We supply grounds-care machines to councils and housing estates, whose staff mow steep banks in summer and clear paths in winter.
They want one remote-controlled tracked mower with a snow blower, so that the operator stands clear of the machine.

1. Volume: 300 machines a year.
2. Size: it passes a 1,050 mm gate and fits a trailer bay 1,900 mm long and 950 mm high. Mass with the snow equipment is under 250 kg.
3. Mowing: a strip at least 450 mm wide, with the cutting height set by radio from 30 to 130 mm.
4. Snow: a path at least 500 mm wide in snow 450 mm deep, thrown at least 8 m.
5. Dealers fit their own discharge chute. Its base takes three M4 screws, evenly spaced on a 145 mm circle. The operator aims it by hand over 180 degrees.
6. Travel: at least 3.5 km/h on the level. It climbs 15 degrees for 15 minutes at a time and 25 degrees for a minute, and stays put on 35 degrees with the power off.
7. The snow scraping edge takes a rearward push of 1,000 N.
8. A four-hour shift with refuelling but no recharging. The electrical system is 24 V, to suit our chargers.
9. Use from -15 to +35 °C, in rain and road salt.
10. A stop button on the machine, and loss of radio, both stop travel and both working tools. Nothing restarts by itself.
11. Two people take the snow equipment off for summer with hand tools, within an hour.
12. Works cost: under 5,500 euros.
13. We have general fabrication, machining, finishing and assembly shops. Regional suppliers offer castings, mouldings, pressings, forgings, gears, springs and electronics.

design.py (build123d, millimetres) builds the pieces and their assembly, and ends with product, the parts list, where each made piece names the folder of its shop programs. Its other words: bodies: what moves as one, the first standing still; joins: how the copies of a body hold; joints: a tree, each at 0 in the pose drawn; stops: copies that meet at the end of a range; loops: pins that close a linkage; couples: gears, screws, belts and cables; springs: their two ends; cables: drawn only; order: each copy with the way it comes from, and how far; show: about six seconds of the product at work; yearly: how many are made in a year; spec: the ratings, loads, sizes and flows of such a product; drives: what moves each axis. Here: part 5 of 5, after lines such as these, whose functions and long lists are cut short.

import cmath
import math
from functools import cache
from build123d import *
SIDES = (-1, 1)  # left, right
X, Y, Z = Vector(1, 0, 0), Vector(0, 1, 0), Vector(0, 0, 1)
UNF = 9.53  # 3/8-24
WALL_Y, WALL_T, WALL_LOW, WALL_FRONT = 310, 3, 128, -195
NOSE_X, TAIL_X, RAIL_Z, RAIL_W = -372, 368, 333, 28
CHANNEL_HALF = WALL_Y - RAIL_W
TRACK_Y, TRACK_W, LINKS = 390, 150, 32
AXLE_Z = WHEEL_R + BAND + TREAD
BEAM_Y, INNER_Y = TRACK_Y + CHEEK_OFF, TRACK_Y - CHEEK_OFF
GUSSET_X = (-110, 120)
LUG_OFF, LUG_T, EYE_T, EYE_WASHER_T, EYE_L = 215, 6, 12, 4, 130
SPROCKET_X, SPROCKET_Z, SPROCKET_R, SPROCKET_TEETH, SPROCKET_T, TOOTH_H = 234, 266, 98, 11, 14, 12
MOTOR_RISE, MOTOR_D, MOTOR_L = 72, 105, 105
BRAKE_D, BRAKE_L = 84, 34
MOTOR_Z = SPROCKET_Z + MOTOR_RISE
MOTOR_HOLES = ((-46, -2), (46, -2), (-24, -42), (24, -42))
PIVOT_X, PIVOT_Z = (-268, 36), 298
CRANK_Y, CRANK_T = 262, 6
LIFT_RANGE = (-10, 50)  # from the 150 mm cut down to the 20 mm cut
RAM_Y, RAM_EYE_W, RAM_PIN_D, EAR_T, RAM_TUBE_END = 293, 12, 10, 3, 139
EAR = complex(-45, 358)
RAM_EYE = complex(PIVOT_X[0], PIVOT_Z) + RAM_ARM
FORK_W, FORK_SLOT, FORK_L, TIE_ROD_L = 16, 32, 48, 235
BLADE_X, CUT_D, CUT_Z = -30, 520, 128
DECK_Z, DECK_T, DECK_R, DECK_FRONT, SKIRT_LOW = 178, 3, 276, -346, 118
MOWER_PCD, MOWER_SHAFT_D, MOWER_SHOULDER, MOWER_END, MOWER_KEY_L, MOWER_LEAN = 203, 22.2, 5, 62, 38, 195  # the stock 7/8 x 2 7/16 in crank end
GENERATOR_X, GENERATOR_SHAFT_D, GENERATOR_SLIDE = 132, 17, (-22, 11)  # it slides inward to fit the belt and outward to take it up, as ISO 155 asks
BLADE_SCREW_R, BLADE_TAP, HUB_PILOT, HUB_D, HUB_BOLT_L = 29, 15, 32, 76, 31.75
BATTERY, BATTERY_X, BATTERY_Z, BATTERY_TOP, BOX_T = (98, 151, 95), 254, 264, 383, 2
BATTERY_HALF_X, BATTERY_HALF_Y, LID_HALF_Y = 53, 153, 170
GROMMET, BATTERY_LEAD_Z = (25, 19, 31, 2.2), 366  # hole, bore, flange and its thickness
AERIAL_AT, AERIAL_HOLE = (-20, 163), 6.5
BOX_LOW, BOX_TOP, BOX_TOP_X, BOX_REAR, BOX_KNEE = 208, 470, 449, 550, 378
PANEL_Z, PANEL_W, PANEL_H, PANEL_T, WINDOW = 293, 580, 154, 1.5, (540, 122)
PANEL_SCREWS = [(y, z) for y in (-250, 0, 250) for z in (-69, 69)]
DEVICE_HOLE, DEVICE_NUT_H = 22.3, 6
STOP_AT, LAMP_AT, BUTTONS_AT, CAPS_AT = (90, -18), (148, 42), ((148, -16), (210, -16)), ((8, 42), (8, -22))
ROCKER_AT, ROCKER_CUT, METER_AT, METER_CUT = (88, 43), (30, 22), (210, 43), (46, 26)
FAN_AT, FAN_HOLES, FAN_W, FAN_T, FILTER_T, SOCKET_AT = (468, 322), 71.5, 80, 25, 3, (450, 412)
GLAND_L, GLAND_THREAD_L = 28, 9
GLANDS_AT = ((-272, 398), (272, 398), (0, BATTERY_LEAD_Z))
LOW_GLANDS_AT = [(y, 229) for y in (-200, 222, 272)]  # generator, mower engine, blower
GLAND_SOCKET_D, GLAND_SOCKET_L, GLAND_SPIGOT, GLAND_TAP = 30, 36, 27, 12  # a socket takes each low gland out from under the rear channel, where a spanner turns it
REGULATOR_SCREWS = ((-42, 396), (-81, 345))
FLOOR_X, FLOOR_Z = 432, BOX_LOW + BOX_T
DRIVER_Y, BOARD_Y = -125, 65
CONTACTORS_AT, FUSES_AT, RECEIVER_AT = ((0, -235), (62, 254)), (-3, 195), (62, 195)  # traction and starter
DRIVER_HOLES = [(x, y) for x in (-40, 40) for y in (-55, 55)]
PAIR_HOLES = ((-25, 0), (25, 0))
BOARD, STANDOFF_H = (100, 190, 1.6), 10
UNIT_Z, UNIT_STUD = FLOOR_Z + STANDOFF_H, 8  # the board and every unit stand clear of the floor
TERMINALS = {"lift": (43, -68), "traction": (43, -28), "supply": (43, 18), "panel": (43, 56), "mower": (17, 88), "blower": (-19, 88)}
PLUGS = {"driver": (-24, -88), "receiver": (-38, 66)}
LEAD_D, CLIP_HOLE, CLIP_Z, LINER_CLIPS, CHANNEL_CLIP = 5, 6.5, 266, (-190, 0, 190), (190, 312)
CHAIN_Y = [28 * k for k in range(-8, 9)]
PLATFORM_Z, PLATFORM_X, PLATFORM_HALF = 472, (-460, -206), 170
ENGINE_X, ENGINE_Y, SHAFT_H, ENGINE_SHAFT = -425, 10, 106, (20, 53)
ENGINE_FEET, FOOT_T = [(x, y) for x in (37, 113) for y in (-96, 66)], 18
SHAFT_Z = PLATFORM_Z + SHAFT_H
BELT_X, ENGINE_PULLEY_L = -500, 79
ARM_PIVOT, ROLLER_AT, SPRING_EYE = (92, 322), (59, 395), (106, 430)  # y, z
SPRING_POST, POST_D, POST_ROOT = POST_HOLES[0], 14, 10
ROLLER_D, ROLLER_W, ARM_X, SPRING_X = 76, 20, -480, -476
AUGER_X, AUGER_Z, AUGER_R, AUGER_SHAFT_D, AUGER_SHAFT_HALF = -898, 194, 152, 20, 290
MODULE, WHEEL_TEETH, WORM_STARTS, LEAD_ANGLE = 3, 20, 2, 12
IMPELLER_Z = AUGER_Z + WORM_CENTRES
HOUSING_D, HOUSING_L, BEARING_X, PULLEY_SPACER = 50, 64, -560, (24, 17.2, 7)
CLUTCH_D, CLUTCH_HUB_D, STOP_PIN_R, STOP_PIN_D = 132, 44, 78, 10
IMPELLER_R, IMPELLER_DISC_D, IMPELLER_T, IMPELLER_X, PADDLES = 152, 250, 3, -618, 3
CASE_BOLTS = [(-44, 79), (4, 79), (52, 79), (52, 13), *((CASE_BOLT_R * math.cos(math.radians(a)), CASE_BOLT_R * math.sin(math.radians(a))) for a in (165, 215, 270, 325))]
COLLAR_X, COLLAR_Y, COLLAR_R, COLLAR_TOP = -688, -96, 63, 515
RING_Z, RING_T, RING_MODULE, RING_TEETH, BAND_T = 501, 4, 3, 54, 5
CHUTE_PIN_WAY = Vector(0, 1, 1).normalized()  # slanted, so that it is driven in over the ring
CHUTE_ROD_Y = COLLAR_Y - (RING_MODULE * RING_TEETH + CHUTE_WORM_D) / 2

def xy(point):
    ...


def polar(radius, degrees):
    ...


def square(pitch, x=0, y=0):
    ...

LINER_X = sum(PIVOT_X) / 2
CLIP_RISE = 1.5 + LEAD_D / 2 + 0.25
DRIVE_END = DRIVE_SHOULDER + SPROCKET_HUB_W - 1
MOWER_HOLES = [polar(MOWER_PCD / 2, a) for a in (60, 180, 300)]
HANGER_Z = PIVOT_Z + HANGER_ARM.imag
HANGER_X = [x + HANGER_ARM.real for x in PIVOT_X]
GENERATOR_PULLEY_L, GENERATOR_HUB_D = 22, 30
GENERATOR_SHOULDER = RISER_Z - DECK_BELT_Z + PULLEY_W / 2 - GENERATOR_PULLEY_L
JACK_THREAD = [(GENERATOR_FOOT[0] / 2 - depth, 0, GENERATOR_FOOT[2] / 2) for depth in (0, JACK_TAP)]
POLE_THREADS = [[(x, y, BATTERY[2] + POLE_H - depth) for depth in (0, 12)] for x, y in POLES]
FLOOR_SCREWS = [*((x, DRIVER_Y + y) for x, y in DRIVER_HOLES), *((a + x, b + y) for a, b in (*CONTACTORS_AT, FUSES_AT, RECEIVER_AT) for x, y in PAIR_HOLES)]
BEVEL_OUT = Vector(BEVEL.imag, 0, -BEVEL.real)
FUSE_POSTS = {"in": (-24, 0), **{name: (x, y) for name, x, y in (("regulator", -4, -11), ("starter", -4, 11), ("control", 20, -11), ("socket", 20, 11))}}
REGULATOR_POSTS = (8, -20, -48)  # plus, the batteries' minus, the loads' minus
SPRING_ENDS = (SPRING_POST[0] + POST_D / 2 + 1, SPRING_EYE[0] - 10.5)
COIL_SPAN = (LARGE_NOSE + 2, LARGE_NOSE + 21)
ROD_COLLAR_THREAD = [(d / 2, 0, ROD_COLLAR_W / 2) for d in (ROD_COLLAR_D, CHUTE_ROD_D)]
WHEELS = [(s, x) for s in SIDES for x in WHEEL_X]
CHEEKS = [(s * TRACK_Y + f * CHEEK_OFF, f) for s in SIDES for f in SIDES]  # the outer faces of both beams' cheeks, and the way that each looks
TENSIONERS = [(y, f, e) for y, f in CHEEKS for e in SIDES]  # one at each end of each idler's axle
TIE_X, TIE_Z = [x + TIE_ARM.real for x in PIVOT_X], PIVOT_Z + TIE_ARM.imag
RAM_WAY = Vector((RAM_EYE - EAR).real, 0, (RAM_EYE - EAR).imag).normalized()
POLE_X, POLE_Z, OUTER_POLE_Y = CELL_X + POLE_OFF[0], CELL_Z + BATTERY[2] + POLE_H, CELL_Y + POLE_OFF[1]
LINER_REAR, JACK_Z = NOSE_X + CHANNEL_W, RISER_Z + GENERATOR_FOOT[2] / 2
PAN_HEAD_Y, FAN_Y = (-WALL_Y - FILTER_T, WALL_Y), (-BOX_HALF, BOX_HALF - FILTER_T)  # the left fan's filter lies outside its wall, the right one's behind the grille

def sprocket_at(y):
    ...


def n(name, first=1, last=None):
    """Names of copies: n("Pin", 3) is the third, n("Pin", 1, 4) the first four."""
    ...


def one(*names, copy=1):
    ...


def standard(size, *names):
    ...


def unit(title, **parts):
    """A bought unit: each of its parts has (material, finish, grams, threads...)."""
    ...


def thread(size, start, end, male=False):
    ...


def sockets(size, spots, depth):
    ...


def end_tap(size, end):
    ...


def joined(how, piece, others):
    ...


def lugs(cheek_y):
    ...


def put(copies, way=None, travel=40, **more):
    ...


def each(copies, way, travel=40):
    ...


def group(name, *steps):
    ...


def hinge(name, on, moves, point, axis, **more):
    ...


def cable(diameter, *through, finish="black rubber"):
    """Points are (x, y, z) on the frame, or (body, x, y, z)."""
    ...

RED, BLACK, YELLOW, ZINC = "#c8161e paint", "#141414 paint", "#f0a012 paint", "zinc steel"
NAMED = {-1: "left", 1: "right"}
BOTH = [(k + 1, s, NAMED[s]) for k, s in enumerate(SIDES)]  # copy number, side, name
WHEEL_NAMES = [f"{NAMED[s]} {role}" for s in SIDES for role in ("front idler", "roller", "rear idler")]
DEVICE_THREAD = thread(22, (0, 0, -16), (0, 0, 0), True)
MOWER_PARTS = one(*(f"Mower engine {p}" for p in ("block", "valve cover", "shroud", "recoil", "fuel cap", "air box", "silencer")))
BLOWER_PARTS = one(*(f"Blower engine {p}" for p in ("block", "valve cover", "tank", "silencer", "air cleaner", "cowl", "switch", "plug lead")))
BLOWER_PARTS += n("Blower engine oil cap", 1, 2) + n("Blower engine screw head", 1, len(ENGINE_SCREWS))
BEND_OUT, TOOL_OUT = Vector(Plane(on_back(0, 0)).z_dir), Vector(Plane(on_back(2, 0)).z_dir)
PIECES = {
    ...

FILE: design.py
    **standard("ISO4762 M6x20", "Case screw"), **standard("ISO4026 M5x5", "Band screw", "Rod collar screw"), **standard("ISO4026 M8x8", "Grease plug"), **standard(f"ROD M8x{TIE_ROD_L}", "Tie rod"),
    **standard("ISO7045 M4x8", "Lid screw", "Panel screw", "Hood screw", "Floor screw"), **standard("ISO7045 M4x10", "Socket screw", "Worm box screw"), **standard("ISO7045 M4x12", "Fan screw"),
    **standard("ISO7045 M3x6", "Board screw"), **standard("ISO4032 M4", "Lid nut", "Panel nut", "Hood nut", "Socket nut", "Worm box nut"),
    **standard("ISO4032 M10", "Tension nut", "Head nut"), **standard("ISO4032 M8", "Tie nut", "End flange nut", "Stand nut"), **standard("ISO7040 M10", "Pivot nut", "Arm nut"), **standard("ISO7040 M6", "Flap nut", "Clip nut", "Shear nut", "Post nut"),
    **standard("ISO7040 M8", "Riser nut", "Box nut", "Column nut", "Engine nut", "Skid nut", "Drift cutter nut", "Scraper nut"),
    **standard("DIN6799 6", "Fork clip"), **standard("DIN6799 8", "Actuator clip", "Hanger clip"),
    **unit("sealed ball bearing 6001-2RS, 12 x 28 x 8", Nose_bearing_inner=("bearing steel", "steel", 8), Nose_bearing_outer=("bearing steel", "steel", 14)),
    **unit("sealed ball bearing 6003-2RS C3, 17 x 35 x 10", Wheel_bearing_inner=("bearing steel", "steel", 14), Wheel_bearing_outer=("bearing steel", "steel", 25)),
    **unit("sealed ball bearing 6203-2RS, 17 x 40 x 12", Rear_bearing_inner=("bearing steel", "steel", 23), Rear_bearing_outer=("bearing steel", "steel", 42)),
    **unit("ball bearing 61904, 20 x 37 x 9", Worm_bearing_inner=("bearing steel", "steel", 14), Worm_bearing_outer=("bearing steel", "steel", 24)),
    **unit("axial ball bearing 51104 with caged balls, 20 x 35 x 10", Thrust_bearing_shaft_washer=("bearing steel", "steel", 19), Thrust_bearing_housing_washer=("bearing steel", "steel", 19)),
    **unit("rotary shaft seal 20 x 35 x 7, type A, NBR", Shaft_seal=("rubber NBR", "black rubber", 7)),
    **unit("flanged sintered bronze bush 20 x 26 x 20", Sleeve=("sintered bronze", "bronze", 36)),
    **unit("internal circlip DIN 472 40 x 1.75", Circlip=("spring steel", "blackened steel", 5)),
    **unit("slotted spring pin ISO 8752 6 x 30", Roll_pin=("spring steel", "blackened steel", 4)),
    **unit("slotted spring pin ISO 8752 3 x 20", Worm_pin=("spring steel", "blackened steel", 1)),
    **unit("parallel key DIN 6885 A 6 x 6 x 36", Sprocket_key=("steel C45", "steel", 10)),
    **unit("square key 3/16 x 1 1/2 in, round ends", Blade_key=("steel C45", "steel", 7)),
    **unit("dowel pin ISO 8734 6 m6 x 16", Dowel=("bearing steel", "steel", 3)),
    **unit("parallel key DIN 6885 A 6 x 6 x 40", Engine_key=("steel C45", "steel", 11)),
    **unit("parallel key DIN 6885 B 6 x 6 x 36", Wheel_key=("steel C45", "steel", 10)),
    **unit("parallel key DIN 6885 A 5 x 5 x 18", Generator_key=("steel C45", "steel", 3)),
    **unit("parallel key DIN 6885 A 5 x 5 x 25", Pulley_key=("steel C45", "steel", 5)),
    **unit("heavy washer DIN 7349 10.5 x 25 x 4", Eye_washer=("steel", ZINC, 13)),
    **unit("shaft end washer 8.4 x 30 x 3", End_washer=("steel", ZINC, 15)),
    **unit("shaft end washer 6.4 x 26 x 3", Generator_washer=("steel", ZINC, 12)),
    **unit("shaft end washer 10 x 40 x 4", Hub_washer=("steel", ZINC, 37)),
    **unit("blade bolt 3/8-24 UNF x 1 1/4 in, grade 8", Hub_bolt=("steel", ZINC, 26, thread(UNF, (0, 0, -HUB_BOLT_L), (0, 0, 0), True))),
    **unit(f"eye bolt DIN 444 LB M10 x {EYE_L}", Eye_bolt=("steel", "blackened steel", 95, thread(10, (20, 0, 0), (EYE_L, 0, 0), True))),
    **unit("fork head DIN 71752 G8 x 32", Fork=("steel", ZINC, 50, thread(8, (FORK_SLOT, 0, 0), (FORK_L, 0, 0)))),
    **unit("shaft collar DIN 705 A 10", Rod_collar=("steel", ZINC, 18, thread(5, *ROD_COLLAR_THREAD))),
    **unit("capped push-on washer for a 10 mm shaft", Rod_cap=("spring steel", ZINC, 4)),
    **unit("push-on cap for an M10 hexagon head", Bolt_cap=("LDPE", "black plastic", 6)),
    **unit("clevis pin 8 x 20 with groove", Fork_pin=("steel", ZINC, 10)),
    **unit("clevis pin 10 x 23 with groove", Actuator_pin=("steel", ZINC, 18)),
    **unit("clevis pin 10 x 22 with groove", Hanger_pin=("steel", ZINC, 17)),
    **unit("snow blower shear bolt M6 x 35, class 4.8, necked to 4", Shear_bolt=("steel", ZINC, 9, thread(6, (0, 0, -35), (0, 0, -25), True))),
    **unit("hexagon standoff M3 x 10, tapped through", Standoff=("brass", "brass", 2, thread(3, (0, 0, 0), (0, 0, STANDOFF_H)))),
    **unit("hexagon standoff M4 x 10, male and female",
           Unit_standoff=("brass", "brass", 3, thread(4, (0, 0, 0), (0, 0, UNIT_STUD)), thread(4, (0, 0, STANDOFF_H), (0, 0, STANDOFF_H + UNIT_STUD), True))),
    **unit("unwelded long-link chain 3 x 26, five links", Chain=("steel", ZINC, 22)),
    **unit("cable gland M32 x 1.5 with multi-cable insert", Cable_gland=("PA6", "black plastic", 22, thread(32, (0, 0, -GLAND_THREAD_L), (0, 0, 0), True))),
    **unit("cable gland M25 x 1.5 with inserts for one to three cables", Small_gland=("PA6", "black plastic", 15, thread(25, (0, 0, -GLAND_THREAD_L), (0, 0, 0), True))),
    **unit("push-in insulating bush for M25 conduit, bore 20", Socket_bush=("PA6", "black plastic", 2)),
    **unit("self-adhesive closed-cell EPDM foam tape 15 x 3", Hood_seal=("foam", "black foam", 1)),
    **unit("rubber grommet for a 25 mm hole in 2 mm sheet, bore 19", Grommet=("rubber EPDM", "black rubber", 3)),
    **unit("push-mount cable clip for two 5 mm leads, 6.5 mm hole", Cable_clip=("PA6", "black plastic", 1)),
    **unit("tubular cable lug 16 mm2, M5", Cable_lug=("copper", "steel", 7)),
    **unit("lock nut M32 x 1.5", Gland_nut=("PA6", "black plastic", 4, thread(32, (0, 0, 0), (0, 0, DEVICE_NUT_H)))),
    **unit("rubber track 150 x 60 x 32 with steel cores and cords", Track=("rubber", "black rubber", 9500)),
    **unit("cogged V-belt XPZ 587", Generator_belt=("rubber", "black rubber", 37)),
    **unit("wrapped aramid-cord snow blower V-belt 4L, 1/2 x 43 1/2 in, for back idlers", Blower_belt=("rubber", "black rubber", 105)),

    **unit("electromagnetic clutch 24 V 45 W, 80 N m, bore 17, with 4L pulley, engaged by current", Clutch_coil=("steel", ZINC, 1100), Clutch_hub=("steel", ZINC, 1150), Impeller_pulley=("steel", "#303030 paint", 1250)),
    **unit("flat idler pulley 76 mm with sealed ball bearing", Belt_roller_hub=("steel", ZINC, 35), Belt_roller_rim=("steel", ZINC, 220)),
    **unit("brushed DC gear motor 24 V 600 W 32 A, offset spur gearbox 28:1, 105 rpm, with spring-applied brake 4 N m, 24 V 20 W",
           Gearmotor_case=("cast aluminium", "aluminium", 3000, *sockets(8, MOTOR_HOLES, 16)), Gearmotor_can=("steel", BLACK, 3500), Gearmotor_brake=("steel", BLACK, 1000),
           Gearmotor_shaft=("steel", "steel", 260, end_tap(8, DRIVE_END))),
    **unit("electric linear actuator 24 V 1.5 A, 1500 N, 6 mm/s, stroke 75, self-locking, with limit switches",
           Actuator_housing=("aluminium", "aluminium", 450), Actuator_motor=("steel", ZINC, 270), Actuator_wiper=("PA6", "black plastic", 7), Actuator_rod=("stainless steel", "chrome", 250)),
    **unit("vertical-shaft petrol engine 224 cc, 4.5 kW, 24 V electric and recoil start, 24 V fuel shut-off valve, heavy flywheel for running without a blade, shaft 7/8 x 2 7/16 in",
           Mower_engine_block=("cast aluminium", "#3a3a3c paint", 13000, *sockets(8, MOWER_HOLES, 20)), Mower_engine_valve_cover=("steel", ZINC, 150), Mower_engine_shroud=("PA6", "#c8161e plastic", 1400),
           Mower_engine_recoil=("PA6", "black plastic", 600), Mower_engine_fuel_cap=("PA6", "black plastic", 40), Mower_engine_air_box=("PA6", "black plastic", 500),
           Mower_engine_silencer=("steel", BLACK, 900), Mower_engine_shaft=("forged steel", "steel", 500, end_tap(UNF, MOWER_END))),
    **unit("side-shaft petrol engine 212 cc, 4.5 kW, recoil start, shaft 20 mm",
           Blower_engine_block=("cast aluminium", "aluminium", 11500), Blower_engine_valve_cover=("steel", ZINC, 150), Blower_engine_tank=("steel", BLACK, 1000),
           Blower_engine_silencer=("steel", "#242220 paint", 1200), Blower_engine_air_cleaner=("PA6", "black plastic", 550), Blower_engine_cowl=("steel", BLACK, 1200),
           Blower_engine_switch=("PA6", "red plastic", 20), Blower_engine_oil_cap=("PA6", "orange plastic", 10), Blower_engine_plug_lead=("rubber", "black rubber", 15),
           Blower_engine_screw_head=("steel", ZINC, 3), Blower_engine_shaft=("forged steel", "steel", 300, end_tap(8, ENGINE_SHAFT[1]))),
    **unit("permanent-magnet generator 28 V, 1.5 kW at 5000 rpm", Generator_body=("cast aluminium", "aluminium", 4300, thread(8, *JACK_THREAD)),
           Generator_shaft=("steel", "steel", 200, end_tap(6, GENERATOR_SHOULDER + GENERATOR_PULLEY_L - 1))),
    **unit("sealed lead-acid traction battery 12 V 12 Ah with M5 screw terminals and carrying strap", Battery=("ABS", "black plastic", 3700, *(thread(5, *ends) for ends in POLE_THREADS))),
    **unit("dual H-bridge motor driver 24 V, 2 x 60 A, 120 A peak, with servo-pulse inputs, current limit and a 50 A fuse in each output", Motor_driver=("aluminium", "aluminium", 520, *sockets(4, DRIVER_HOLES, 10))),
    **unit("DC contactor 24 V coil, 150 A", Contactor=("PA6", "black plastic", 300, *sockets(4, PAIR_HOLES, 10))),
    **unit("bolt-down fuse 125 A, 32 V, holes 30 apart", Main_fuse=("PA6", "black plastic", 8)),
    **unit("fuse box 32 V with a 150 A bus and fuses of 70, 60, 15 and 15 A", Fuse_box=("PA6", "black plastic", 140, *sockets(4, PAIR_HOLES, 10))),
    **unit("whip aerial 2.4 GHz on a bulkhead stem, with coaxial lead", Aerial=("TPE", "black plastic", 12, thread(6, (0, 0, -9), (0, 0, 0), True))),
    **unit("radio receiver 2.4 GHz 5 V, 8 channels on one PPM line, with fail-safe and aerial socket", Receiver=("ABS", "black plastic", 30, *sockets(4, PAIR_HOLES, 10))),
    **unit("rectifier and regulator 28 V 55 A with fused inputs and a battery shunt that limits the charge to 3.6 A",
           Regulator=("aluminium", "aluminium", 380, *sockets(6, [(0, 0), xy(complex(*REGULATOR_SCREWS[1]) - complex(*REGULATOR_SCREWS[0]))], 12))),
    **unit("fan 80 x 80 x 25, 24 V 2 W, with M4 inserts", Fan=("PBT", "black plastic", 85, *sockets(4, square(FAN_HOLES), FAN_T))),
    **unit("fan filter guard 80 mm with filter mat", Fan_filter=("PA6", "black plastic", 14)),
    **unit("mushroom emergency stop button 22 mm, latching, 2 NC, 24 V 10 A", Stop_button=("PA6", "red plastic", 55, DEVICE_THREAD)),
    **unit("emergency stop legend plate 62 mm", Stop_plate=("PA6", "yellow plastic", 3)),
    **unit("signal lamp 22 mm, 24 V LED", Lamp=("PC", "red plastic", 18, DEVICE_THREAD)),
    **unit("push button 22 mm, 1 NO, 24 V 5 A", Push_button=("PA6", "green plastic", 30, DEVICE_THREAD)),
    **unit("panel fuse holder 22 mm with 10 A fuse", Panel_fuse=("PA6", "black plastic", 20, DEVICE_THREAD)),
    **unit("two-pole flanged charging socket with cap, 24 V 10 A", Charging_socket=("PA6", "black plastic", 25)),
    **unit("panel nut M22 x 1.5", Device_nut=("PA6", "grey plastic", 4, thread(22, (0, 0, 0), (0, 0, DEVICE_NUT_H)))),
    **unit("snap-in rocker switch 30 x 22, 24 V 16 A", Rocker_switch=("PA6", "black plastic", 15)),
    **unit("snap-in battery voltmeter 24 V", Voltmeter=("ABS", "black plastic", 20)),
    **unit("snow blower chute clean-out tool", **{"Clean-out_tool": ("PP", "black plastic", 210)}),
    **unit("clip for a chute clean-out tool", Tool_clip=("PP", "black plastic", 30)),
}
PIECES["Circlip"]["flexible"] = True
# Through bolts have lock nuts or jam nuts. Every bolt in a tapped hole or welded nut goes in with medium thread locker, and the gear case is packed with grease and
# closed on flange sealant; none of these is drawn

BODIES = {"frame": n("Gearmotor case", 1, 2) + BLOWER_PARTS}
JOINTS, LOOPS, COUPLES, DRIVES, JOINS = [], [], [], [], []

for k, (name, (s, x)) in enumerate(zip(WHEEL_NAMES, WHEELS), 1):
    side = 1 + (s > 0)
    BODIES[name] = n("Wheel", k) + n("Wheel bearing outer", 2 * k - 1, 2 * k)
    JOINTS.append(hinge(name, "frame", name, (x, s * TRACK_Y, AXLE_Z), -Y))
    COUPLES.append({"follows": name, "drive": f"{NAMED[s]} track", "between": [f"Wheel-{k}", f"Sprocket-{side}"], "belt": f"Track-{side}"})
    JOINS += joined("press", f"Wheel-{k}", n("Wheel bearing outer", 2 * k - 1, 2 * k))

BODIES["front cranks"] = n("Front crank", 1, 2) + n("Crank stud", 1, 2) + n("Cross bar") + n("Bar bolt", 1, 2) + n("Actuator clip", 3, 4)
BODIES["deck"] = (one("Deck top", "Rear baffle", "Riser", "Jack lug", "Jack bolt", "Flap", "Flap strip", "Generator body", "Generator belt") + n("Deck skirt", 1, 2) + n("Hanger", 1, 4)
                  + n("Flap bolt", 1, 11) + n("Flap nut", 1, 11) + n("Riser bolt", 1, 6) + n("Riser nut", 1, 6) + n("Nut bar", 1, 2) + MOWER_PARTS
                  + n("Belt cover", 1, 2) + n("Cover bolt", 1, 6) + n("Cover nut", 1, 6) + n("Mower bolt", 1, 3) + n("Generator bolt", 1, 4) + n("Hanger bush", 1, 4) + n("Hanger pin", 1, 4) + n("Hanger clip", 1, 4))
JOINTS += [hinge("lift", "frame", "front cranks", (PIVOT_X[0], 0, PIVOT_Z), Y, range=list(LIFT_RANGE)), hinge("deck level", "front cranks", "deck", (HANGER_X[0], 0, HANGER_Z), Y)]

for k, s, side in BOTH:
    wall, pair = f"{side.title()} wall-1", (2 * k - 1, 2 * k)
    BODIES[f"{side} sprocket"] = one("Gearmotor shaft", "Sprocket key", "Sprocket", "End washer", "End bolt", copy=k)
    BODIES[f"{side} rear crank"] = n("Rear crank", k)
    BODIES[f"{side} tie rod"] = n("Tie rod", k) + [c for name in ("Fork", "Tie nut", "Fork pin", "Fork clip") for c in n(name, *pair)]
    BODIES[f"{side} actuator"] = one("Actuator housing", "Actuator motor", "Actuator wiper", copy=k)
    BODIES[f"{side} ram"] = n("Actuator rod", k)
    JOINTS += [hinge(f"{side} track", "frame", f"{side} sprocket", (SPROCKET_X, s * TRACK_Y, SPROCKET_Z), -Y),
               hinge(f"{side} rear crank", "frame", f"{side} rear crank", (PIVOT_X[1], s * CRANK_Y, PIVOT_Z), Y),
               hinge(f"{side} tie rod", "front cranks", f"{side} tie rod", (TIE_X[0], s * CRANK_Y, TIE_Z), Y),
               hinge(f"{side} actuator", "frame", f"{side} actuator", (EAR.real, s * RAM_Y, EAR.imag), Y),
               {"name": f"{side} ram", "type": "slide", "on": f"{side} actuator", "moves": f"{side} ram", "at": [EAR.real, s * RAM_Y, EAR.imag], "axis": list(RAM_WAY)}]
    LOOPS += [{"between": [f"{side} rear crank", "deck"], "at": [HANGER_X[1], s * CRANK_Y, HANGER_Z], "axis": list(Y)},
              {"between": [f"{side} tie rod", f"{side} rear crank"], "at": [TIE_X[1], s * CRANK_Y, TIE_Z], "axis": list(Y)},
              {"between": [f"{side} ram", "front cranks"], "at": [RAM_EYE.real, s * RAM_Y, RAM_EYE.imag], "axis": list(Y)}]
    DRIVES += [{"joint": f"{side} track", "by": one("Gearmotor case", "Gearmotor shaft", copy=k), "rated": 48, "peak": 130, "speed": 630, "brake": True},
               {"joint": "lift", "by": one("Actuator housing", "Actuator rod", copy=k), "rated": 85, "peak": 85, "speed": 5, "brake": True}]
    # MIG fillet welds throughout
    JOINS += joined("weld", wall, n("Cross channel", 1, 2) + one("Track beam", "Motor doubler", "Rail liner", "Rail lug", "Pivot boss", "Tapped boss", copy=k)
                    + n("Gusset", *pair) + n("Actuator ear", *pair) + n("Wall rib", *pair))
    JOINS += joined("weld", f"Rail liner-{k}", one("Pivot boss", "Tapped boss", copy=k) + n("Wall rib", *pair) + one("Cross channel", "Channel liner"))
    JOINS += joined("weld", f"{side.title()} tray end-1", one("Battery tray", "Tray front") + n("Lid nut", *pair))
    JOINS += joined("weld", f"Track beam-{k}", n("Beam plate", k) + n("Gusset", *pair) + lugs(s * BEAM_Y)) + joined("weld", f"Beam plate-{k}", lugs(s * INNER_Y))
    JOINS += joined("weld", f"Stand cheek-{k}", one("Stand plate", "Stand web", "Pulley pan", "Platform")) + joined("weld", f"Head cheek-{k}", one("Drum back", "Hook bar"))
    JOINS += joined("weld", f"Auger tube-{k}", n(f"{side.title()} flight", 1, 4)) + joined("weld", f"{side.title()} box end-1", one("Box base", "Box back") + n("Seal ledge", k))
    JOINS += [[f"Front crank-{k}", f"Crank stud-{k}", "weld"], ["Adapter top-1", f"Adapter side-{k}", "weld"], ["Adapter top-1", f"Guard nut-{k}", "weld"], [f"Adapter side-{k}", f"Head nut-{k}", "weld"], [f"Seal ledge-{k}", f"Hood seal-{k}", "glue"],
              ["Bucket back-1", f"{side.title()} bucket side-1", "weld"], [f"End flange-{k}", f"End boss-{k}", "weld"], [f"End boss-{k}", f"Sleeve-{k + 2}", "press"]]
    JOINS += joined("weld", f"End flange-{k}", n("End flange nut", 3 * k - 2, 3 * k))
    JOINS += [[f"Actuator pin-{k}", f"Actuator clip-{k}", "snap"], [f"Crank stud-{k}", f"Actuator clip-{k + 2}", "snap"], *([f"{name} pin-{c}", f"{name} clip-{c}", "snap"] for name in ("Fork", "Hanger") for c in pair)]
    JOINS += joined("press", f"{side.title()} case half-1", one("Sleeve", "Shaft seal", copy=k))

JOINS += [*joined("weld", "Deck top-1", n("Deck skirt", 1, 2) + n("Rear baffle") + n("Hanger", 1, 4) + n("Cover nut", 1, 6)), *joined("weld", "Rear baffle-1", n("Deck skirt", 1, 2)),
          ["Riser-1", "Jack lug-1", "weld"], *joined("weld", "Box base-1", one("Box back", "Chain bar") + n("Hood nut", 1, 3) + n("Gland socket", 1, 3)),
          *joined("snap", "Rail liner-2", n("Cable clip", 1, 3)), ["Channel liner-1", "Cable clip-4", "snap"], ["Battery tray-1", "Grommet-1", "snap"], ["Battery tray-1", "Tray front-1", "weld"],
          *([f"Gland socket-{k}", f"Socket bush-{k}", "press"] for k in (1, 2, 3)),
          *joined("linked", "Chain bar-1", n("Chain", 1, len(CHAIN_Y))),
          *joined("weld", "Cross channel-1", n("Channel liner") + n("Stand nut", 1, 8)), *joined("weld", "Box back-1", n("Panel nut", 1, len(PANEL_SCREWS)) + n("Hood nut", 4, 6)),
          *joined("weld", "Worm box-1", n("Worm box nut", 1, 2)), *joined("snap", "Panel-1", one("Rocker switch", "Voltmeter")), ["Tool clip-1", "Clean-out tool-1", "snap"],
          *joined("glue", "Terminal guard-1", n("Battery pad", 1, 2) + n("Battery lid")), *joined("glue", "Battery tray-1", n("Battery packer", 1, 2)), ["Battery-1", "Battery packer-3", "glue"],
          ["Platform-1", "Rod guide-1", "weld"], ["Stand web-1", "Arm boss-1", "weld"], ["Guard foot-1", "Belt guard-1", "weld"], *joined("weld", "Drum-1", one("Bucket back", "Drum back", "Drum neck", "Collar")), ["Bucket back-1", "Drum neck-1", "weld"],
          *joined("weld", "Drum back-1", one("Bearing housing", "Clutch stop")), *joined("weld", "Collar-1", one("Collar flange", "Worm shelf")),
          *joined("weld", "Impeller disc-1", n("Impeller hub") + n("Paddle", 1, PADDLES)), *joined("weld", "Impeller hub-1", n("Paddle", 1, PADDLES)),
          *joined("press", "Impeller hub-1", n("Roll pin", 1, 2)), *joined("press", "Right case half-1", n("Dowel", 1, 2)),
          *joined("press", "Worm-1", one("Nose bearing inner", "Worm bearing inner", "Thrust bearing shaft washer", "Rear bearing inner") + n("Roll pin", 1, 2)), ["Bearing housing-1", "Circlip-1", "snap"],
          ["Chute worm-1", "Worm pin-1", "press"], *joined("press", "Chute crank-1", one("Worm pin", "Rod cap")), ["Head bolt-1", "Bolt cap-1", "press"]]

BODIES.update({
    "blade": one("Mower engine shaft", "Blade key", "Blade hub", "Blade", "Hub washer", "Hub bolt") + n("Blade bolt", 1, 2),
    "generator": one("Generator shaft", "Generator key", "Generator pulley", "Generator washer", "Generator pulley bolt"),
    "crankshaft": one("Blower engine shaft", "Engine key", "Engine pulley", "Engine pulley bolt") + n("End washer", 3),
    "impeller": one("Worm", "Impeller hub", "Impeller disc", "Nose bearing inner", "Worm bearing inner", "Thrust collar", "Thrust bearing shaft washer", "Rear bearing inner", "Pulley spacer", "Pulley key",
                    "Clutch hub", "Impeller pulley")
    + n("Paddle", 1, PADDLES) + n("Roll pin", 1, 2) + n("End washer", 4) + n("End bolt", 3),
    "augers": one("Worm wheel", "Auger shaft", "Wheel key") + n("Auger tube", 1, 2) + n("Left flight", 1, 4) + n("Right flight", 1, 4) + n("Shear bolt", 1, 2) + n("Shear nut", 1, 2),
    "idler arm": one("Idler arm", "Belt roller hub") + one("Arm bolt", "Arm nut", copy=2),
    "belt roller": n("Belt roller rim"),
    "chute ring": n("Chute ring"),
    "chute crank": one("Chute crank", "Chute worm", "Worm pin", "Rod cap", "Rod collar", "Rod collar screw"),
})
JOINTS += [hinge("blade", "deck", "blade", (BLADE_X, 0, DECK_Z), -Z), hinge("generator", "deck", "generator", (GENERATOR_X, 0, DECK_Z), -Z),
           hinge("blower", "frame", "crankshaft", (ENGINE_X, ENGINE_Y, SHAFT_Z), -X), hinge("impeller", "frame", "impeller", (BEARING_X, 0, IMPELLER_Z), -X),
           hinge("augers", "frame", "augers", (AUGER_X, 0, AUGER_Z), -Y),
           hinge("idler arm", "frame", "idler arm", (ARM_X, *ARM_PIVOT), X, range=[-12, 0]), hinge("belt roller", "idler arm", "belt roller", (BELT_X, *ROLLER_AT), X),
           hinge("chute crank", "frame", "chute crank", (COLLAR_X, CHUTE_ROD_Y, RING_Z), X, range=[0, 180 * RING_TEETH]), hinge("chute", "frame", "chute ring", (COLLAR_X, COLLAR_Y, RING_Z), -Z)]
COUPLES += [{"follows": "generator", "drive": "blade", "between": one("Generator pulley", "Blade hub"), "belt": "Generator belt-1"},
            {"follows": "impeller", "drive": "blower", "between": one("Impeller pulley", "Engine pulley"), "belt": "Blower belt-1"},
            {"follows": "belt roller", "drive": "blower", "between": one("Belt roller rim", "Engine pulley"), "belt": "Blower belt-1", "crossed": True},  # it runs on the back of an open belt
            {"follows": "augers", "drive": "impeller", "ratio": WORM_STARTS / WHEEL_TEETH, "between": one("Worm wheel", "Worm")},
            {"follows": "chute", "drive": "chute crank", "ratio": 1 / RING_TEETH, "between": one("Chute ring", "Chute worm")}]
DRIVES += [{"joint": "blade", "by": one("Mower engine block", "Mower engine shaft"), "rated": 14, "peak": 15, "speed": 2800 * 6},
           {"joint": "blower", "by": one("Blower engine block", "Blower engine shaft"), "rated": 12, "peak": 13, "speed": 3600 * 6}]


def frame_steps():
    steps = []
    for k, s, side in BOTH:
        pair = (2 * k - 1, 2 * k)
        steps += [group(f"{side} beam", put(f"Track beam-{k}"), put(f"Beam plate-{k}", -Z), put(lugs(s * BEAM_Y), s * Y), put(lugs(s * INNER_Y), -s * Y)),
                  group(f"{side} side", put(f"{side.title()} wall-1"), *each(one("Motor doubler", "Rail liner", copy=k), -s * Y), put(one("Pivot boss", "Tapped boss", copy=k) + n("Wall rib", *pair), -s * Y, 45),
                        *each(n("Actuator ear", *pair), Z), put(f"@{side} beam", s * Y), put(n("Gusset", *pair), Z), put(f"Rail lug-{k}", s * Y))]
    return [*steps, group("front channel", put("Cross channel-1"), put(n("Stand nut", 1, 8), X), put("Channel liner-1", X)),
            put("@left side"), put("@front channel", Y), put("Cross channel-2", Y), put("@right side", Y), put(n("Cable clip", 1, 3), -Y, 10), put("Cable clip-4", X, 10)]


def running_gear_steps():
    steps = []
    for k, name in enumerate(WHEEL_NAMES, 1):
        bearing = lambda copy: one("Wheel bearing inner", "Wheel bearing outer", copy=copy)
        steps += [group(name, put(f"Wheel-{k}"), put(bearing(2 * k - 1), -Y, 20), put(f"Axle-{k}", Y, 85), put(bearing(2 * k), Y, 45),
                        put(f"Axle spacer-{2 * k - 1}", -Y), put(f"Axle spacer-{2 * k}", Y)),
                  put(f"@{name}", -Z, 120)]
    for k, (_, f) in enumerate(CHEEKS, 1):
        steps += each(one("Axle washer", "Axle bolt", copy=k), f * Y, 30)
    for k, (_, f, e) in enumerate(TENSIONERS, 1):
        steps += [group(f"tensioner {k}", put(f"Eye bolt-{k}"), put(f"Tension nut-{k}", -e * X)), put(f"Eye washer-{k}", f * Y), put(f"@tensioner {k}", e * X),
                  put(f"Idler bolt-{k}", f * Y, 45), put(f"Tension nut-{k + len(TENSIONERS)}", -e * X)]
    for k, s, _ in BOTH:
        steps += [put(one("Gearmotor case", "Gearmotor can", "Gearmotor brake", "Gearmotor shaft", copy=k), s * Y, 150), put(n("Motor bolt", 4 * k - 3, 4 * k), -s * Y, 25),
                  put(f"Sprocket key-{k}", Plane(sprocket_at(s)).x_dir, 10), *each(one("Sprocket", "End washer", "End bolt", copy=k), s * Y, 50), put(f"Track-{k}", in_place="wound")]
    return steps


def deck_steps():
    steps = [group("power unit", put("Riser-1"), put("Jack lug-1", Z), put(one("Generator body", "Generator shaft"), Z), put(n("Nut bar", 1, 2), -Z), put(n("Generator bolt", 1, 4), Z), put("Jack bolt-1", X),
                   put(MOWER_PARTS + n("Mower engine shaft"), Z, 140), put(n("Mower bolt", 1, 3), -Z), put(one("Blade key", "Generator key"), X, 6), put(one("Blade hub", "Generator pulley"), -Z, 65),
                   *each(one("Generator washer", "Generator pulley bolt"), -Z)),
             group("deck", put("Deck top-1"), put(n("Deck skirt", 1, 2), -Z), put("Rear baffle-1", -Z, 60), put(n("Hanger", 1, 4) + n("Cover nut", 1, 6), Z),
                   *each(one("Flap", "Flap strip"), -X), put(n("Flap bolt", 1, 11), -X), put(n("Flap nut", 1, 11), X, 15),
                   put("@power unit", Z), put(n("Riser bolt", 1, 6), -Z), put(n("Riser nut", 1, 6), Z, 14), put("Generator belt-1", in_place="wound"), *each(n("Belt cover", 1, 2), -Z),
                   put(n("Cover bolt", 1, 6), -Z), put("Blade-1", -Z), put(n("Blade bolt", 1, 2), -Z), *each(one("Hub washer", "Hub bolt"), -Z)),
             put("@deck", -Z, 300)]
    for k, s, side in BOTH:
        pair = (2 * k - 1, 2 * k)
        steps += [group(f"{side} crank", put(f"Front crank-{k}"), put(f"Crank stud-{k}", s * Y)), put(f"@{side} crank", Z, 90), put(f"Rear crank-{k}", Z, 90),
                  put(n("Pivot bush", *pair), -s * Y, 12), put(f"Pivot bolt-{k}", s * Y, 72), put(f"Pivot nut-{k}", -s * Y, 18), put(f"Rear pivot bolt-{k}", -s * Y, 28),
                  put(n("Hanger bush", *pair), s * Y, 9), put(n("Hanger pin", *pair), -s * Y, 25), put(n("Hanger clip", *pair), Z, 14),
                  group(f"{side} tie rod", put(f"Tie rod-{k}"), *(put(f"{name}-{copy}", e * X, 30) for name in ("Tie nut", "Fork") for copy, e in zip(pair, SIDES))),
                  put(f"@{side} tie rod", Z, 70), put(n("Fork pin", *pair), -s * Y, 22), put(n("Fork clip", *pair), Z, 12)]
    steps += [put("Cross bar-1", Z)]
    for k, s, side in BOTH:
        swung = {"at": [RAM_EYE.real, s * RAM_Y, RAM_EYE.imag], "axis": list(Y), "angle": -12}
        steps += [put(f"Bar bolt-{k}", s * Y), put(one("Actuator housing", "Actuator motor", "Actuator wiper", "Actuator rod", copy=k), s * Y, 30, turn=swung), put(f"Actuator pin-{k}", s * Y, 25),
                  put([f"Actuator clip-{k}", f"Actuator clip-{k + 2}"], Z, 14)]
    return steps


def electrics_steps():
    """The box is wired from above; hood and panel close it last."""
    units = {"Motor driver-1": (1, 4), "Contactor-1": (5, 6), "Contactor-2": (7, 8), "Fuse box-1": (9, 10), "Receiver-1": (11, 12)}  # with their standoffs
    return [group("board", put("Relay board-1"), put(n("Standoff", 1, 5), -Z), put(n("Board screw", 1, 5), Z)),
            *(group(f"{copy} on feet", put(copy), put(n("Unit standoff", *feet), -Z, 12)) for copy, feet in units.items()),
            group("control box", put("Box base-1"), put("Chain bar-1", -Z), put("Box back-1", X), put(n("Panel nut", 1, len(PANEL_SCREWS)), -X, 10), put(n("Hood nut", 1, 3), X, 10),
                  put(n("Hood nut", 4, 6), -BEVEL_OUT, 10), put("Left box end-1", -Y), put("Right box end-1", Y), put("Seal ledge-1", Y), put("Seal ledge-2", -Y),
                  put(n("Gland socket", 1, 3), -X), put(n("Socket bush", 1, 3), X, 60), put(n("Cable gland", 1, 3), -X),
                  *(put(f"Gland nut-{k}", path=[list(X * 12), [0, -y / 4, 140]]) for k, (y, _) in enumerate(GLANDS_AT, 1)),
                  put(n("Fan filter", 1, 2), -Y), put("Fan-1", Y), put("Fan-2", -Y), put(n("Fan screw", 1, 4), -Y), put(n("Fan screw", 5, 8), Y),
                  put("Charging socket-1", -Y), put(n("Socket screw", 1, 2), -Y), put(n("Socket nut", 1, 2), Y),
                  put("@board", Z, 270), *(put(f"@{copy} on feet", Z, 270) for copy in units),
                  put(n("Floor screw", 1, len(FLOOR_SCREWS)) + n("Board screw", 6, 10), -Z, 14), put("Regulator-1", Z, 140), put(n("Regulator bolt", 1, 2), -X, 14)),
            group("tray", put("Battery tray-1"), put("Tray front-1", Z), put("Left tray end-1", -Y), put("Right tray end-1", Y), put(n("Lid nut", 1, 4), -Z), put("Grommet-1", X), put("Aerial-1", Z), put("Aerial nut-1", -Z)),
            put("@control box", X), put("@tray", -X, 60), put(n("Box bolt", 1, 4), X, 25), put(n("Box nut", 1, 4), path=[list(X * -20), list(Z * -20), list(X * -16), list(Z * 200)]),
            put(n("Small gland", 1, 3), -X, 12), put(n("Battery packer", 1, 2), -X, 20), put("Battery-1", Z, 125), put("Battery packer-3", Y, 20), put("Battery-2", Z, 125),
            put(n("Main fuse") + n("Cable lug", 1, 2), Z), put(n("Pole screw", 1, 4), Z),
            group("lid", put("Battery lid-1"), put("Terminal guard-1", -Z), put(n("Battery pad", 1, 2), -Z)), put("@lid", Z, 115), put(n("Lid screw", 1, 4), Z),
            group("panel", put("Panel-1"), put("Stop plate-1", X), put(one("Stop button", "Lamp", "Rocker switch", "Voltmeter") + n("Push button", 1, 2) + n("Panel fuse", 1, 2), X, 46),
                  put(n("Device nut", 1, 6), -X, 46)),
            put("@panel", X, 50), put(n("Panel screw", 1, len(PANEL_SCREWS)), X), put(n("Hood seal", 1, 2), Z), put("Box hood-1", Z),
            put(n("Hood screw", 1, 3), -X), put(n("Hood screw", 4, 6), BEVEL_OUT), put(n("Chain", 1, len(CHAIN_Y)), in_place="opened")]


def head_steps():
    steps = [group("worm", put("Worm-1"), put(one("Nose bearing inner", "Nose bearing outer"), -X), put(one("Worm bearing inner", "Worm bearing outer"), X, 390), put("Thrust collar-1", X, 390),
                   put(one("Thrust bearing shaft washer", "Thrust bearing housing washer"), X, 390), put("Shaft seal-3", X, 390)),
             group("gears", put("Auger shaft-1"), put("Wheel key-1", Z), put("Worm wheel-1", Y, 320), put("@worm", Z)),
             group("impeller", put("Impeller hub-1"), put("Impeller disc-1", X), *each(n("Paddle", 1, PADDLES), -X))]
    drive = [put("@gears")]
    for k, s, side in BOTH:
        steps += [group(f"{side} case", put(f"{side.title()} case half-1"), put(f"Sleeve-{k}", -s * Y), put(one("Shaft seal", "Grease plug", copy=k), s * Y)),
                  group(f"{side} auger", put(f"Auger tube-{k}"), *(put(flight, e * X, 30) for flight, e in zip(n(f"{side.title()} flight", 1, 4), 2 * SIDES))),
                  group(f"{side} end", put(f"End flange-{k}"), *each([f"End boss-{k}", f"Sleeve-{k + 2}"], -s * Y), put(n("End flange nut", 3 * k - 2, 3 * k), -s * Y))]
    drive += [put("@right case", Y, 300), put(n("Dowel", 1, 2), -Y), put("@left case", -Y, 300), put(n("Case screw", 1, len(CASE_BOLTS)), -Y), put("@impeller", X, 280), put(n("Roll pin", 1, 2), Z)]
    for k, s, side in BOTH:
        drive += [put(f"@{side} auger", s * Y, 260), put(f"Shear bolt-{k}", Z, 42), put(f"Shear nut-{k}", -Z, 16), put(f"@{side} end", s * Y)]
    head = [put("Drum-1"), put("Drum back-1", X), put("Collar-1", Z), put("Drum neck-1", -X), put("Bucket back-1", -X), put("Left bucket side-1", -Y), put("Right bucket side-1", Y), put(one("Bearing housing", "Clutch stop"), X),
            put(n("Head cheek", 1, 2), X), put("Hook bar-1", Y, 310), put("Worm shelf-1", -Y), put("Collar flange-1", Z),
            put("Scraper-1", -BEND_OUT, 10), put(n("Scraper bolt", 1, 5), -BEND_OUT, 20), put(n("Scraper nut", 1, 5), BEND_OUT, 14),
            *each(n("Tool clip") + n("Clip bolt", 1, 2), TOOL_OUT), put(n("Clip nut", 1, 2), -TOOL_OUT), put("Clean-out tool-1", TOOL_OUT)]
    for k, s, _ in BOTH:
        pair = (2 * k - 1, 2 * k)
        head += [put(f"Skid-{k}", s * Y), put(n("Skid bolt", *pair), -s * Y, 20), put(n("Skid nut", *pair), s * Y), put(f"Drift cutter bolt-{k}", s * Y), put(f"Drift cutter nut-{k}", -s * Y)]
    head += [put("@auger drive", -X, 520)]
    head += [put(n("End flange bolt", 3 * k - 2, 3 * k), s * Y) for k, s, _ in BOTH]
    head += [put(one("Rear bearing inner", "Rear bearing outer"), X, 72), put("Circlip-1", X, 60), put("Pulley spacer-1", X, 60), put("Pulley key-1", -Z, 8),
             put(one("Clutch coil", "Clutch hub", "Impeller pulley"), X, 60), put("End washer-4", X), put("End bolt-3", X),
             *each(one("Chute ring", "Collar band"), Z), *(put(f"Band screw-{k + 1}", Vector(*polar(1, 120 * k)), 8) for k in range(3)),
             put("Chute worm-1", -Y), put("@worm box", -Y, 60), put(n("Worm box screw", 1, 2), -Z)]
    return [*steps, group("worm box", put("Worm box-1"), put(n("Worm box nut", 1, 2), Y)), group("auger drive", *drive), group("head", *head)]


def blower_steps():
    steps = [group("stand", put("Stand plate-1"), put(n("Stand cheek", 1, 2), -X), put("Stand web-1", -X, 70), put("Pulley pan-1", -X, 70), put("Platform-1", Z), put("Rod guide-1", -Y), put(one("Arm boss", "Spring post"), -X),
                   put("Post bolt-1", -X), put("Post nut-1", X, 14),
                   put(BLOWER_PARTS + n("Blower engine shaft"), Z), put(n("Engine bolt", 1, 4), -Z, 37),
                   *(put(f"Engine nut-{k}", path=[list(Z * 14), [40, math.copysign(160, y), 0]]) for k, (_, y) in enumerate(ENGINE_FEET, 1))),
             put("@stand", -X, 320), put(n("Stand bolt", 1, 4), -X), put(n("Stand bolt", 5, 6), Z, 22), put(n("Stand bolt", 7, 8), -X),
             group("belt idler", put("Idler arm-1"), put(one("Belt roller hub", "Belt roller rim"), -X), put("Arm bolt-2", -X, 50), put("Arm nut-2", X)),
             put("@belt idler", -X), put("Pivot bush-5", -X), put("Arm bolt-1", -X, 50), put("Arm nut-1", path=[list(X * 20), list(Z * -260)]), put("Idler spring-1", Z),
             group("adapter", put("Adapter top-1"), put(n("Guard nut", 1, 2), -Z), put(n("Adapter side", 1, 2), -Z), *(put(f"Head nut-{k}", -s * Y, 20) for k, s, _ in BOTH)), put("@adapter", -X, 60)]
    for k, s, _ in BOTH:
        steps += [*(put(n(name, 3 * k - 2, 3 * k), s * Y) for name in ("Column washer", "Column bolt")), put(n("Column nut", 3 * k - 2, 3 * k), -s * Y, 16)]
    steps += [*head_steps(), put("@head", path=[list(Z * 16), list(X * -160)])]
    for k, s, _ in BOTH:
        steps += [put(f"Head bolt-{k}", s * Y)]
    return [*steps, put("Engine key-1", Z, 8), put("Engine pulley-1", -X, 52), put("End washer-3", -X), put("Engine pulley bolt-1", -X, 52), put("Blower belt-1", in_place="wound"),
            group("belt guard", put("Belt guard-1"), put("Guard foot-1", -Z)), put("@belt guard", Z, 180), put(n("Guard bolt", 1, 2), Z),
            put("Bolt cap-1", -Y, 12), put("Rod collar-1", Z), put("Chute crank-1", X, 530), put("Worm pin-1", CHUTE_PIN_WAY, 60), put("Rod collar screw-1", Z, 10), put("Rod cap-1", -X, 12)]


def arch(diameter, start, end, top, finish="black rubber"):
    """A lead inside the control box that rises to a height between its ends."""
    a, b = Vector(start), Vector(end)
    return cable(diameter, start, *((p.X, p.Y, top) for p in (a + (b - a) * 0.2, a + (b - a) * 0.8)), end, finish=finish)


def through_gland(spot, across=0, up=0):
    """Points from the inside of the box outward."""
    reach = GLAND_L + GLAND_SOCKET_L * (spot in LOW_GLANDS_AT)
    return [(TAIL_X + x, spot[0] + across, spot[1] + up) for x in (22, GLAND_THREAD_L, -reach, -reach - 10)]


def engine_loop(across, up, *ends):
    """From its gland under the right gear motor to the mower engine, with slack for the deck's whole drop."""
    bows = ((270, 223, 236), (228, 226, 256), ("deck", 170, 222, 236), ("deck", 105, 200, 222))
    return [*through_gland(LOW_GLANDS_AT[1], across, up), *((*p[:-2], p[-2] + across, p[-1] + up) for p in bows), *(("deck", *p) for p in ends)]


def generator_lead():
    """Down between H-bridge and contactor to its gland under the left gear motor, then in one wide quarter turn, of over four diameters' radius at every height of cut."""
    (x, start, top), (y, low), r = REGULATOR_AC, LOW_GLANDS_AT[0], 58
    quarter = [polar(r, a) for a in range(0, 91, 15)]
    inside = [*((x + v, start - r + u, top) for u, v in quarter[1:]), *((x + r, y + r - v, top - r + u) for u, v in quarter), *((x + u, y, low + r - v) for u, v in quarter[1:])]
    bow = [(262, y, 231), (226, y, 236), (190, y + 6, 245), ("deck", 160, y + 22, 257), ("deck", 140, -150, 270), ("deck", GENERATOR_X, -116, 279), ("deck", GENERATOR_X, -84, 284), ("deck", GENERATOR_X, -53, 284)]
    return [*inside, *through_gland(LOW_GLANDS_AT[0]), *bow]


def along_rail(e):
    """From the blower's gland through the clips on the right rail and the front channel; e picks one of a clip's two eyes."""
    off, y, x = e * (LEAD_D / 2 + 0.25), CHANNEL_HALF - CLIP_RISE, LINER_REAR + CLIP_RISE
    return [*through_gland(LOW_GLANDS_AT[2], 0, 1.3 * off), (230, y, 245 + off), (GUSSET_X[1], y, CLIP_Z + off), *((LINER_X + at_x + d, y, CLIP_Z + off) for at_x in LINER_CLIPS[::-1] for d in (10, -10)),
            (x + 2, y - 22, CLIP_Z + off), (x, CHANNEL_CLIP[0] + 22 + off, CLIP_Z + 8 + off), *((x, CHANNEL_CLIP[0] + off, CHANNEL_CLIP[1] + d) for d in (-10, 10))]


def post(spot, off=(0, 0), height=0):
    return FLOOR_X + spot[0] + off[0], spot[1] + off[1], UNIT_Z + height


def on_board(name):
    return post((0, BOARD_Y), {**TERMINALS, **PLUGS}[name], BOARD[2] + (12 if name in TERMINALS else 6))


def behind_panel(spot, depth=42):
    return BOX_REAR + PANEL_T - depth, spot[0], PANEL_Z + spot[1]


def battery_lead(s):
    """From an outer pole's lug through the grommet and the middle gland."""
    z = BATTERY_LEAD_Z
    return [(POLE_X, s * (OUTER_POLE_Y - 28), POLE_Z + 4.5), (POLE_X + 3, s * 80, z + 2), (POLE_X + 18, s * 38, z + 1), (POLE_X + 50, s * 9, z),
            *((BATTERY_X + BATTERY_HALF_X + d, s * 4.7, z) for d in (-10, 6)), *through_gland(GLANDS_AT[2], s * 5.5)[::-1]]


RED_LEAD = "red rubber"
FUSED = {name: post(FUSES_AT, off, 34) for name, off in FUSE_POSTS.items()}
(*COIL_POSTS, CONTACT_OUT, CONTACT_IN), (*STARTER_COIL_POSTS, STARTER_OUT, STARTER_IN) = ([post(spot, off, 62) for off in square(28)] for spot in CONTACTORS_AT)
DRIVER_PLUS, DRIVER_MINUS, *MOTOR_POSTS = (post((0, DRIVER_Y), (38, y), 42) for y in (-10, 10, -50, 50))
REGULATOR_PLUS, BATTERY_MINUS, REGULATOR_MINUS = ((TAIL_X + BOX_T + 10, REGULATOR_SCREWS[0][0] + y, REGULATOR_SCREWS[0][1] + 20) for y in REGULATOR_POSTS)
REGULATOR_AC = (TAIL_X + BOX_T + 30, -46, 345)
SOCKET_PLUS, SOCKET_MINUS = ((SOCKET_AT[0] + x, 26 - WALL_Y, SOCKET_AT[1]) for x in (5, -5))

# Rails: 24 V from two 12 V 12 Ah batteries, linked in series by the 125 A main fuse; 16 mm2 (9 mm) leads go to the fuse box and, through the regulator's shunt, to the H-bridge's minus post.
#   Generator, 28 V, 55 A: a three-core 10 mm2 (17 mm) cable to the regulator's fused inputs, then a 70 A fuse. The regulator feeds the loads and holds the batteries' charge to 3.6 A.
#   Charging socket, 24 V, 10 A: plus through its panel fuse and a 15 A fuse, minus to the H-bridge's minus post.
#   Traction, 24 V, 2 x 32 A and 2 x 87 A for seconds: contactor, dual H-bridge with a 50 A fuse in each output, a two-core 6 mm2 (13 mm) cable to each gear motor.
#   Brakes, 24 V, 2 x 0.83 A: a relay of their own, fed from the contactor's output on the board, and a two-core lead to each gear motor. It opens them only once the H-bridge is live
#     and a stick leaves its centre, and lets them close when both sticks are centred; their springs also hold whenever traction is off.
#   Starter, 24 V, 60 A for seconds: 60 A fuse, second contactor, and 10 mm2 (7 mm) out and back. The lead is live only while the engine cranks.
#   Control, 24 V, 8 A: 15 A fuse, panel fuse, rocker switch, relay board. It feeds both actuators through two reversing relays (2 x 1.5 A), both contactors' coils, the brakes,
#     the blower's clutch (1.9 A, on a relay of its own), the mower's fuel valve (0.3 A), fans, lamp and voltmeter. The leads end in six screw-locked plugs of 2 to 7 poles
#     and two latching ones of 3 and 4, so that each fits only its own header.
#   Logic, 5 V, 0.2 A from the board's converter: microcontroller and receiver, whose aerial stands outside; two servo-pulse lines go to the H-bridge; one push button starts the mower.
#   Stop: the button's NC contacts feed a relay that holds itself, and that feeds every coil. Pressed or switched off, traction and clutch drop out, the brakes close and two relays
#     earth the ignitions; nothing comes back until the other push button arms it again. A lost radio does the same through the microcontroller, which can also stop each engine alone.
#     The mower has a second way to stop: its fuel valve is open only under current, which comes through the stop button and the same plug and three-core lead as the ignition's earth.
#     A plug that is out or a cut lead shuts the fuel, and the controller doesn't crank unless it reads the valve's coil.
#   The leads to engines and clutch end in those units' own plugs, which aren't drawn
CABLES = [
    cable(9, *battery_lead(1), (425, 32, 362), (430, 130, 335), (410, 188, 290), FUSED["in"], finish=RED_LEAD),
    cable(9, *battery_lead(-1), (420, -14, 388), (420, -42, 436), (392, -60, 446), BATTERY_MINUS),
    cable(9, REGULATOR_MINUS, (396, -94, 446), (452, -104, 420), (478, -113, 330), DRIVER_MINUS),
    cable(7, REGULATOR_PLUS, (388, -20, 444), (420, 80, 420), (428, 176, 310), FUSED["regulator"], finish=RED_LEAD),
    cable(9, CONTACT_OUT, (456, -246, 304), (484, -214, 304), (486, -160, 292), DRIVER_PLUS, finish=RED_LEAD),
    arch(9, FUSED["in"], CONTACT_IN, 320, RED_LEAD), arch(7, FUSED["starter"], STARTER_IN, 322, RED_LEAD),
    cable(17, REGULATOR_AC, *generator_lead()),
    *(cable(13, end, (476, s * 190, 330), (438, s * 254, 390), *through_gland(spot, -s * 4.4), (302, s * 250, 397), (282, s * 222, 387), (SPROCKET_X + 38, s * (WALL_Y - MOTOR_L + 6), MOTOR_Z + 35))
      for s, spot, end in zip(SIDES, GLANDS_AT, MOTOR_POSTS)),
    *(cable(LEAD_D, on_board("traction"), (484, s * 110, 326), (432, s * 262, 384), *through_gland(spot, s * 4.7, -6.7), (312, s * 264, 380), (303, s * 225, 366), (292, s * 194, 358),
            (SPROCKET_X + 38, s * (WALL_Y - MOTOR_L - BRAKE_L / 2), MOTOR_Z + 16)) for s, spot in zip(SIDES, GLANDS_AT)),
    *(cable(LEAD_D, on_board("lift"), (485, s * 60, 300), (478, s * 180, 380), (430, s * 266, 404), *through_gland(spot, s * 4.7, 6.7), (296, s * 268, 410), (SPROCKET_X, s * 240, 402), (140, s * 232, 385),
            (30, s * 245, 400), (-25, s * 283, 403), (f"{side} actuator", EAR.real - 21, s * RAM_Y, 402)) for (_, s, side), spot in zip(BOTH, GLANDS_AT)),
    cable(7, STARTER_OUT, (490, 238, 310), (450, 232, 286), (420, 228, 238), *engine_loop(4.2, -1.2, (62, 166, 256), (BLADE_X + 55, 126, 290)), finish=RED_LEAD),
    cable(7, DRIVER_MINUS, (466, -80, 325), (445, 190, 326), (428, 226, 280), (414, 223, 240), *engine_loop(-4.2, -1.2, (72, 130, 250), (BLADE_X + 60, 59, 270))),
    cable(LEAD_D, on_board("mower"), (452, 165, 300), (436, 228, 294), (416, 226, 248), *engine_loop(0, 5.2, (50, 172, 275), (BLADE_X + 45, 132, 315))),
    cable(LEAD_D, on_board("blower"), (416, 165, 310), (430, 256, 280), (414, 271, 240), *along_rail(1), (-332, 188, 400), (-322, 182, 455), (-298, 172, 510), (-268, 138, 572),
          (ENGINE_X + 172, ENGINE_Y + 106, PLATFORM_Z + 134)),
    cable(LEAD_D, on_board("blower"), (420, 162, 298), (436, 256, 268), (416, 271, 230), *along_rail(-1), (-342, 178, 350), (-362, 150, 356), (-390, 124, 340), (-425, 120, 298), (-470, 118, 276), (-512, 114, 262),
          (-532, 92, 248), (BELT_X + sum(COIL_SPAN) / 2, CLUTCH_D / 2, IMPELLER_Z)),
    cable(3, post(RECEIVER_AT, (0, -10), 26), (480, 130, 330), (420, 16, 378), *through_gland(GLANDS_AT[2], 0, 8.5), (320, 16, 374), (316, 70, 372), (315, 150, 370), (290, AERIAL_AT[1], 366),
          (250, AERIAL_AT[1], 360), (BATTERY_X + AERIAL_AT[0], AERIAL_AT[1], BATTERY_TOP - 9)),
    arch(4, FUSED["control"], behind_panel(CAPS_AT[0]), 345, RED_LEAD), cable(4, behind_panel(CAPS_AT[0]), (490, 30, 345), (495, 70, 345), behind_panel(ROCKER_AT, 26), finish=RED_LEAD),
    arch(4, behind_panel(ROCKER_AT, 26), on_board("supply"), 300, RED_LEAD), arch(4, DRIVER_MINUS, on_board("supply"), 292),
    arch(4, SOCKET_PLUS, behind_panel(CAPS_AT[1]), 372, RED_LEAD), arch(4, behind_panel(CAPS_AT[1]), FUSED["socket"], 290, RED_LEAD),
    cable(4, SOCKET_MINUS, (452, -250, 392), (480, -150, 380), (482, -124, 320), DRIVER_MINUS),
    arch(4, behind_panel(STOP_AT), on_board("panel"), 262),
    *(arch(3, end, on_board(name), top) for name, ends in (("traction", COIL_POSTS), ("mower", STARTER_COIL_POSTS)) for end, top in zip(ends, (304, 310))),
    *(arch(3, end, on_board("panel"), top) for end, top in ((behind_panel(LAMP_AT), 310), (behind_panel(METER_AT, 20), 318), *(((FAN_AT[0] + 36, y - s * FAN_T, FAN_AT[1]), 304) for s, y in zip(SIDES, FAN_Y)))),
    *(arch(4, behind_panel(spot), on_board("panel"), 268) for spot in BUTTONS_AT),
    arch(4, post(RECEIVER_AT, (-20, 0), 16), on_board("receiver"), 284), arch(3, post((0, DRIVER_Y), (-20, 40), 46), on_board("driver"), 278),
]

product = {
    "name": "Remote-controlled tracked mower with snow blower",
    "yearly": 300,
    "pieces": PIECES,
    "bodies": BODIES,
    "joins": JOINS,
    "joints": JOINTS,
    "loops": LOOPS,
    "couples": COUPLES,
    "drives": DRIVES,
    "springs": [{"copy": "Idler spring-1", "from": ["frame", [SPRING_X, SPRING_ENDS[0], SPRING_POST[1]]], "to": ["idler arm", [SPRING_X, SPRING_ENDS[1], SPRING_EYE[1]]]}],
    "stops": [{"joint": "idler arm", "at": 0, "between": ["Belt roller rim-1", "Blower belt-1"]}],
    "cables": CABLES,
    "order": [*frame_steps(), *running_gear_steps(), *electrics_steps(), *deck_steps(), *blower_steps()],
    "show": [{"move": {"lift": 45, "blade": 720}, "seconds": 1.5},
             {"move": {"left track": 360, "right track": 360, "blade": 2160}, "seconds": 1.5, "steady": True},
             {"move": {"lift": 0, "chute crank": 90 * RING_TEETH}, "seconds": 1.5},
             {"move": {"left track": 720, "right track": 540, "blower": 12000}, "seconds": 2.5, "steady": True}],
    "spec": {"grams": 230000, "size": [1680, 940, 835], "volts": 24,
             "loads": [*({"joint": f"{side} track", "newton_metres": 54} for side in NAMED.values()), {"joint": "impeller", "newton_metres": 35}, {"joint": "blade", "newton_metres": 15},
                       {"on": "Scraper-1", "newtons": 1000, "way": list(X)}]},
}
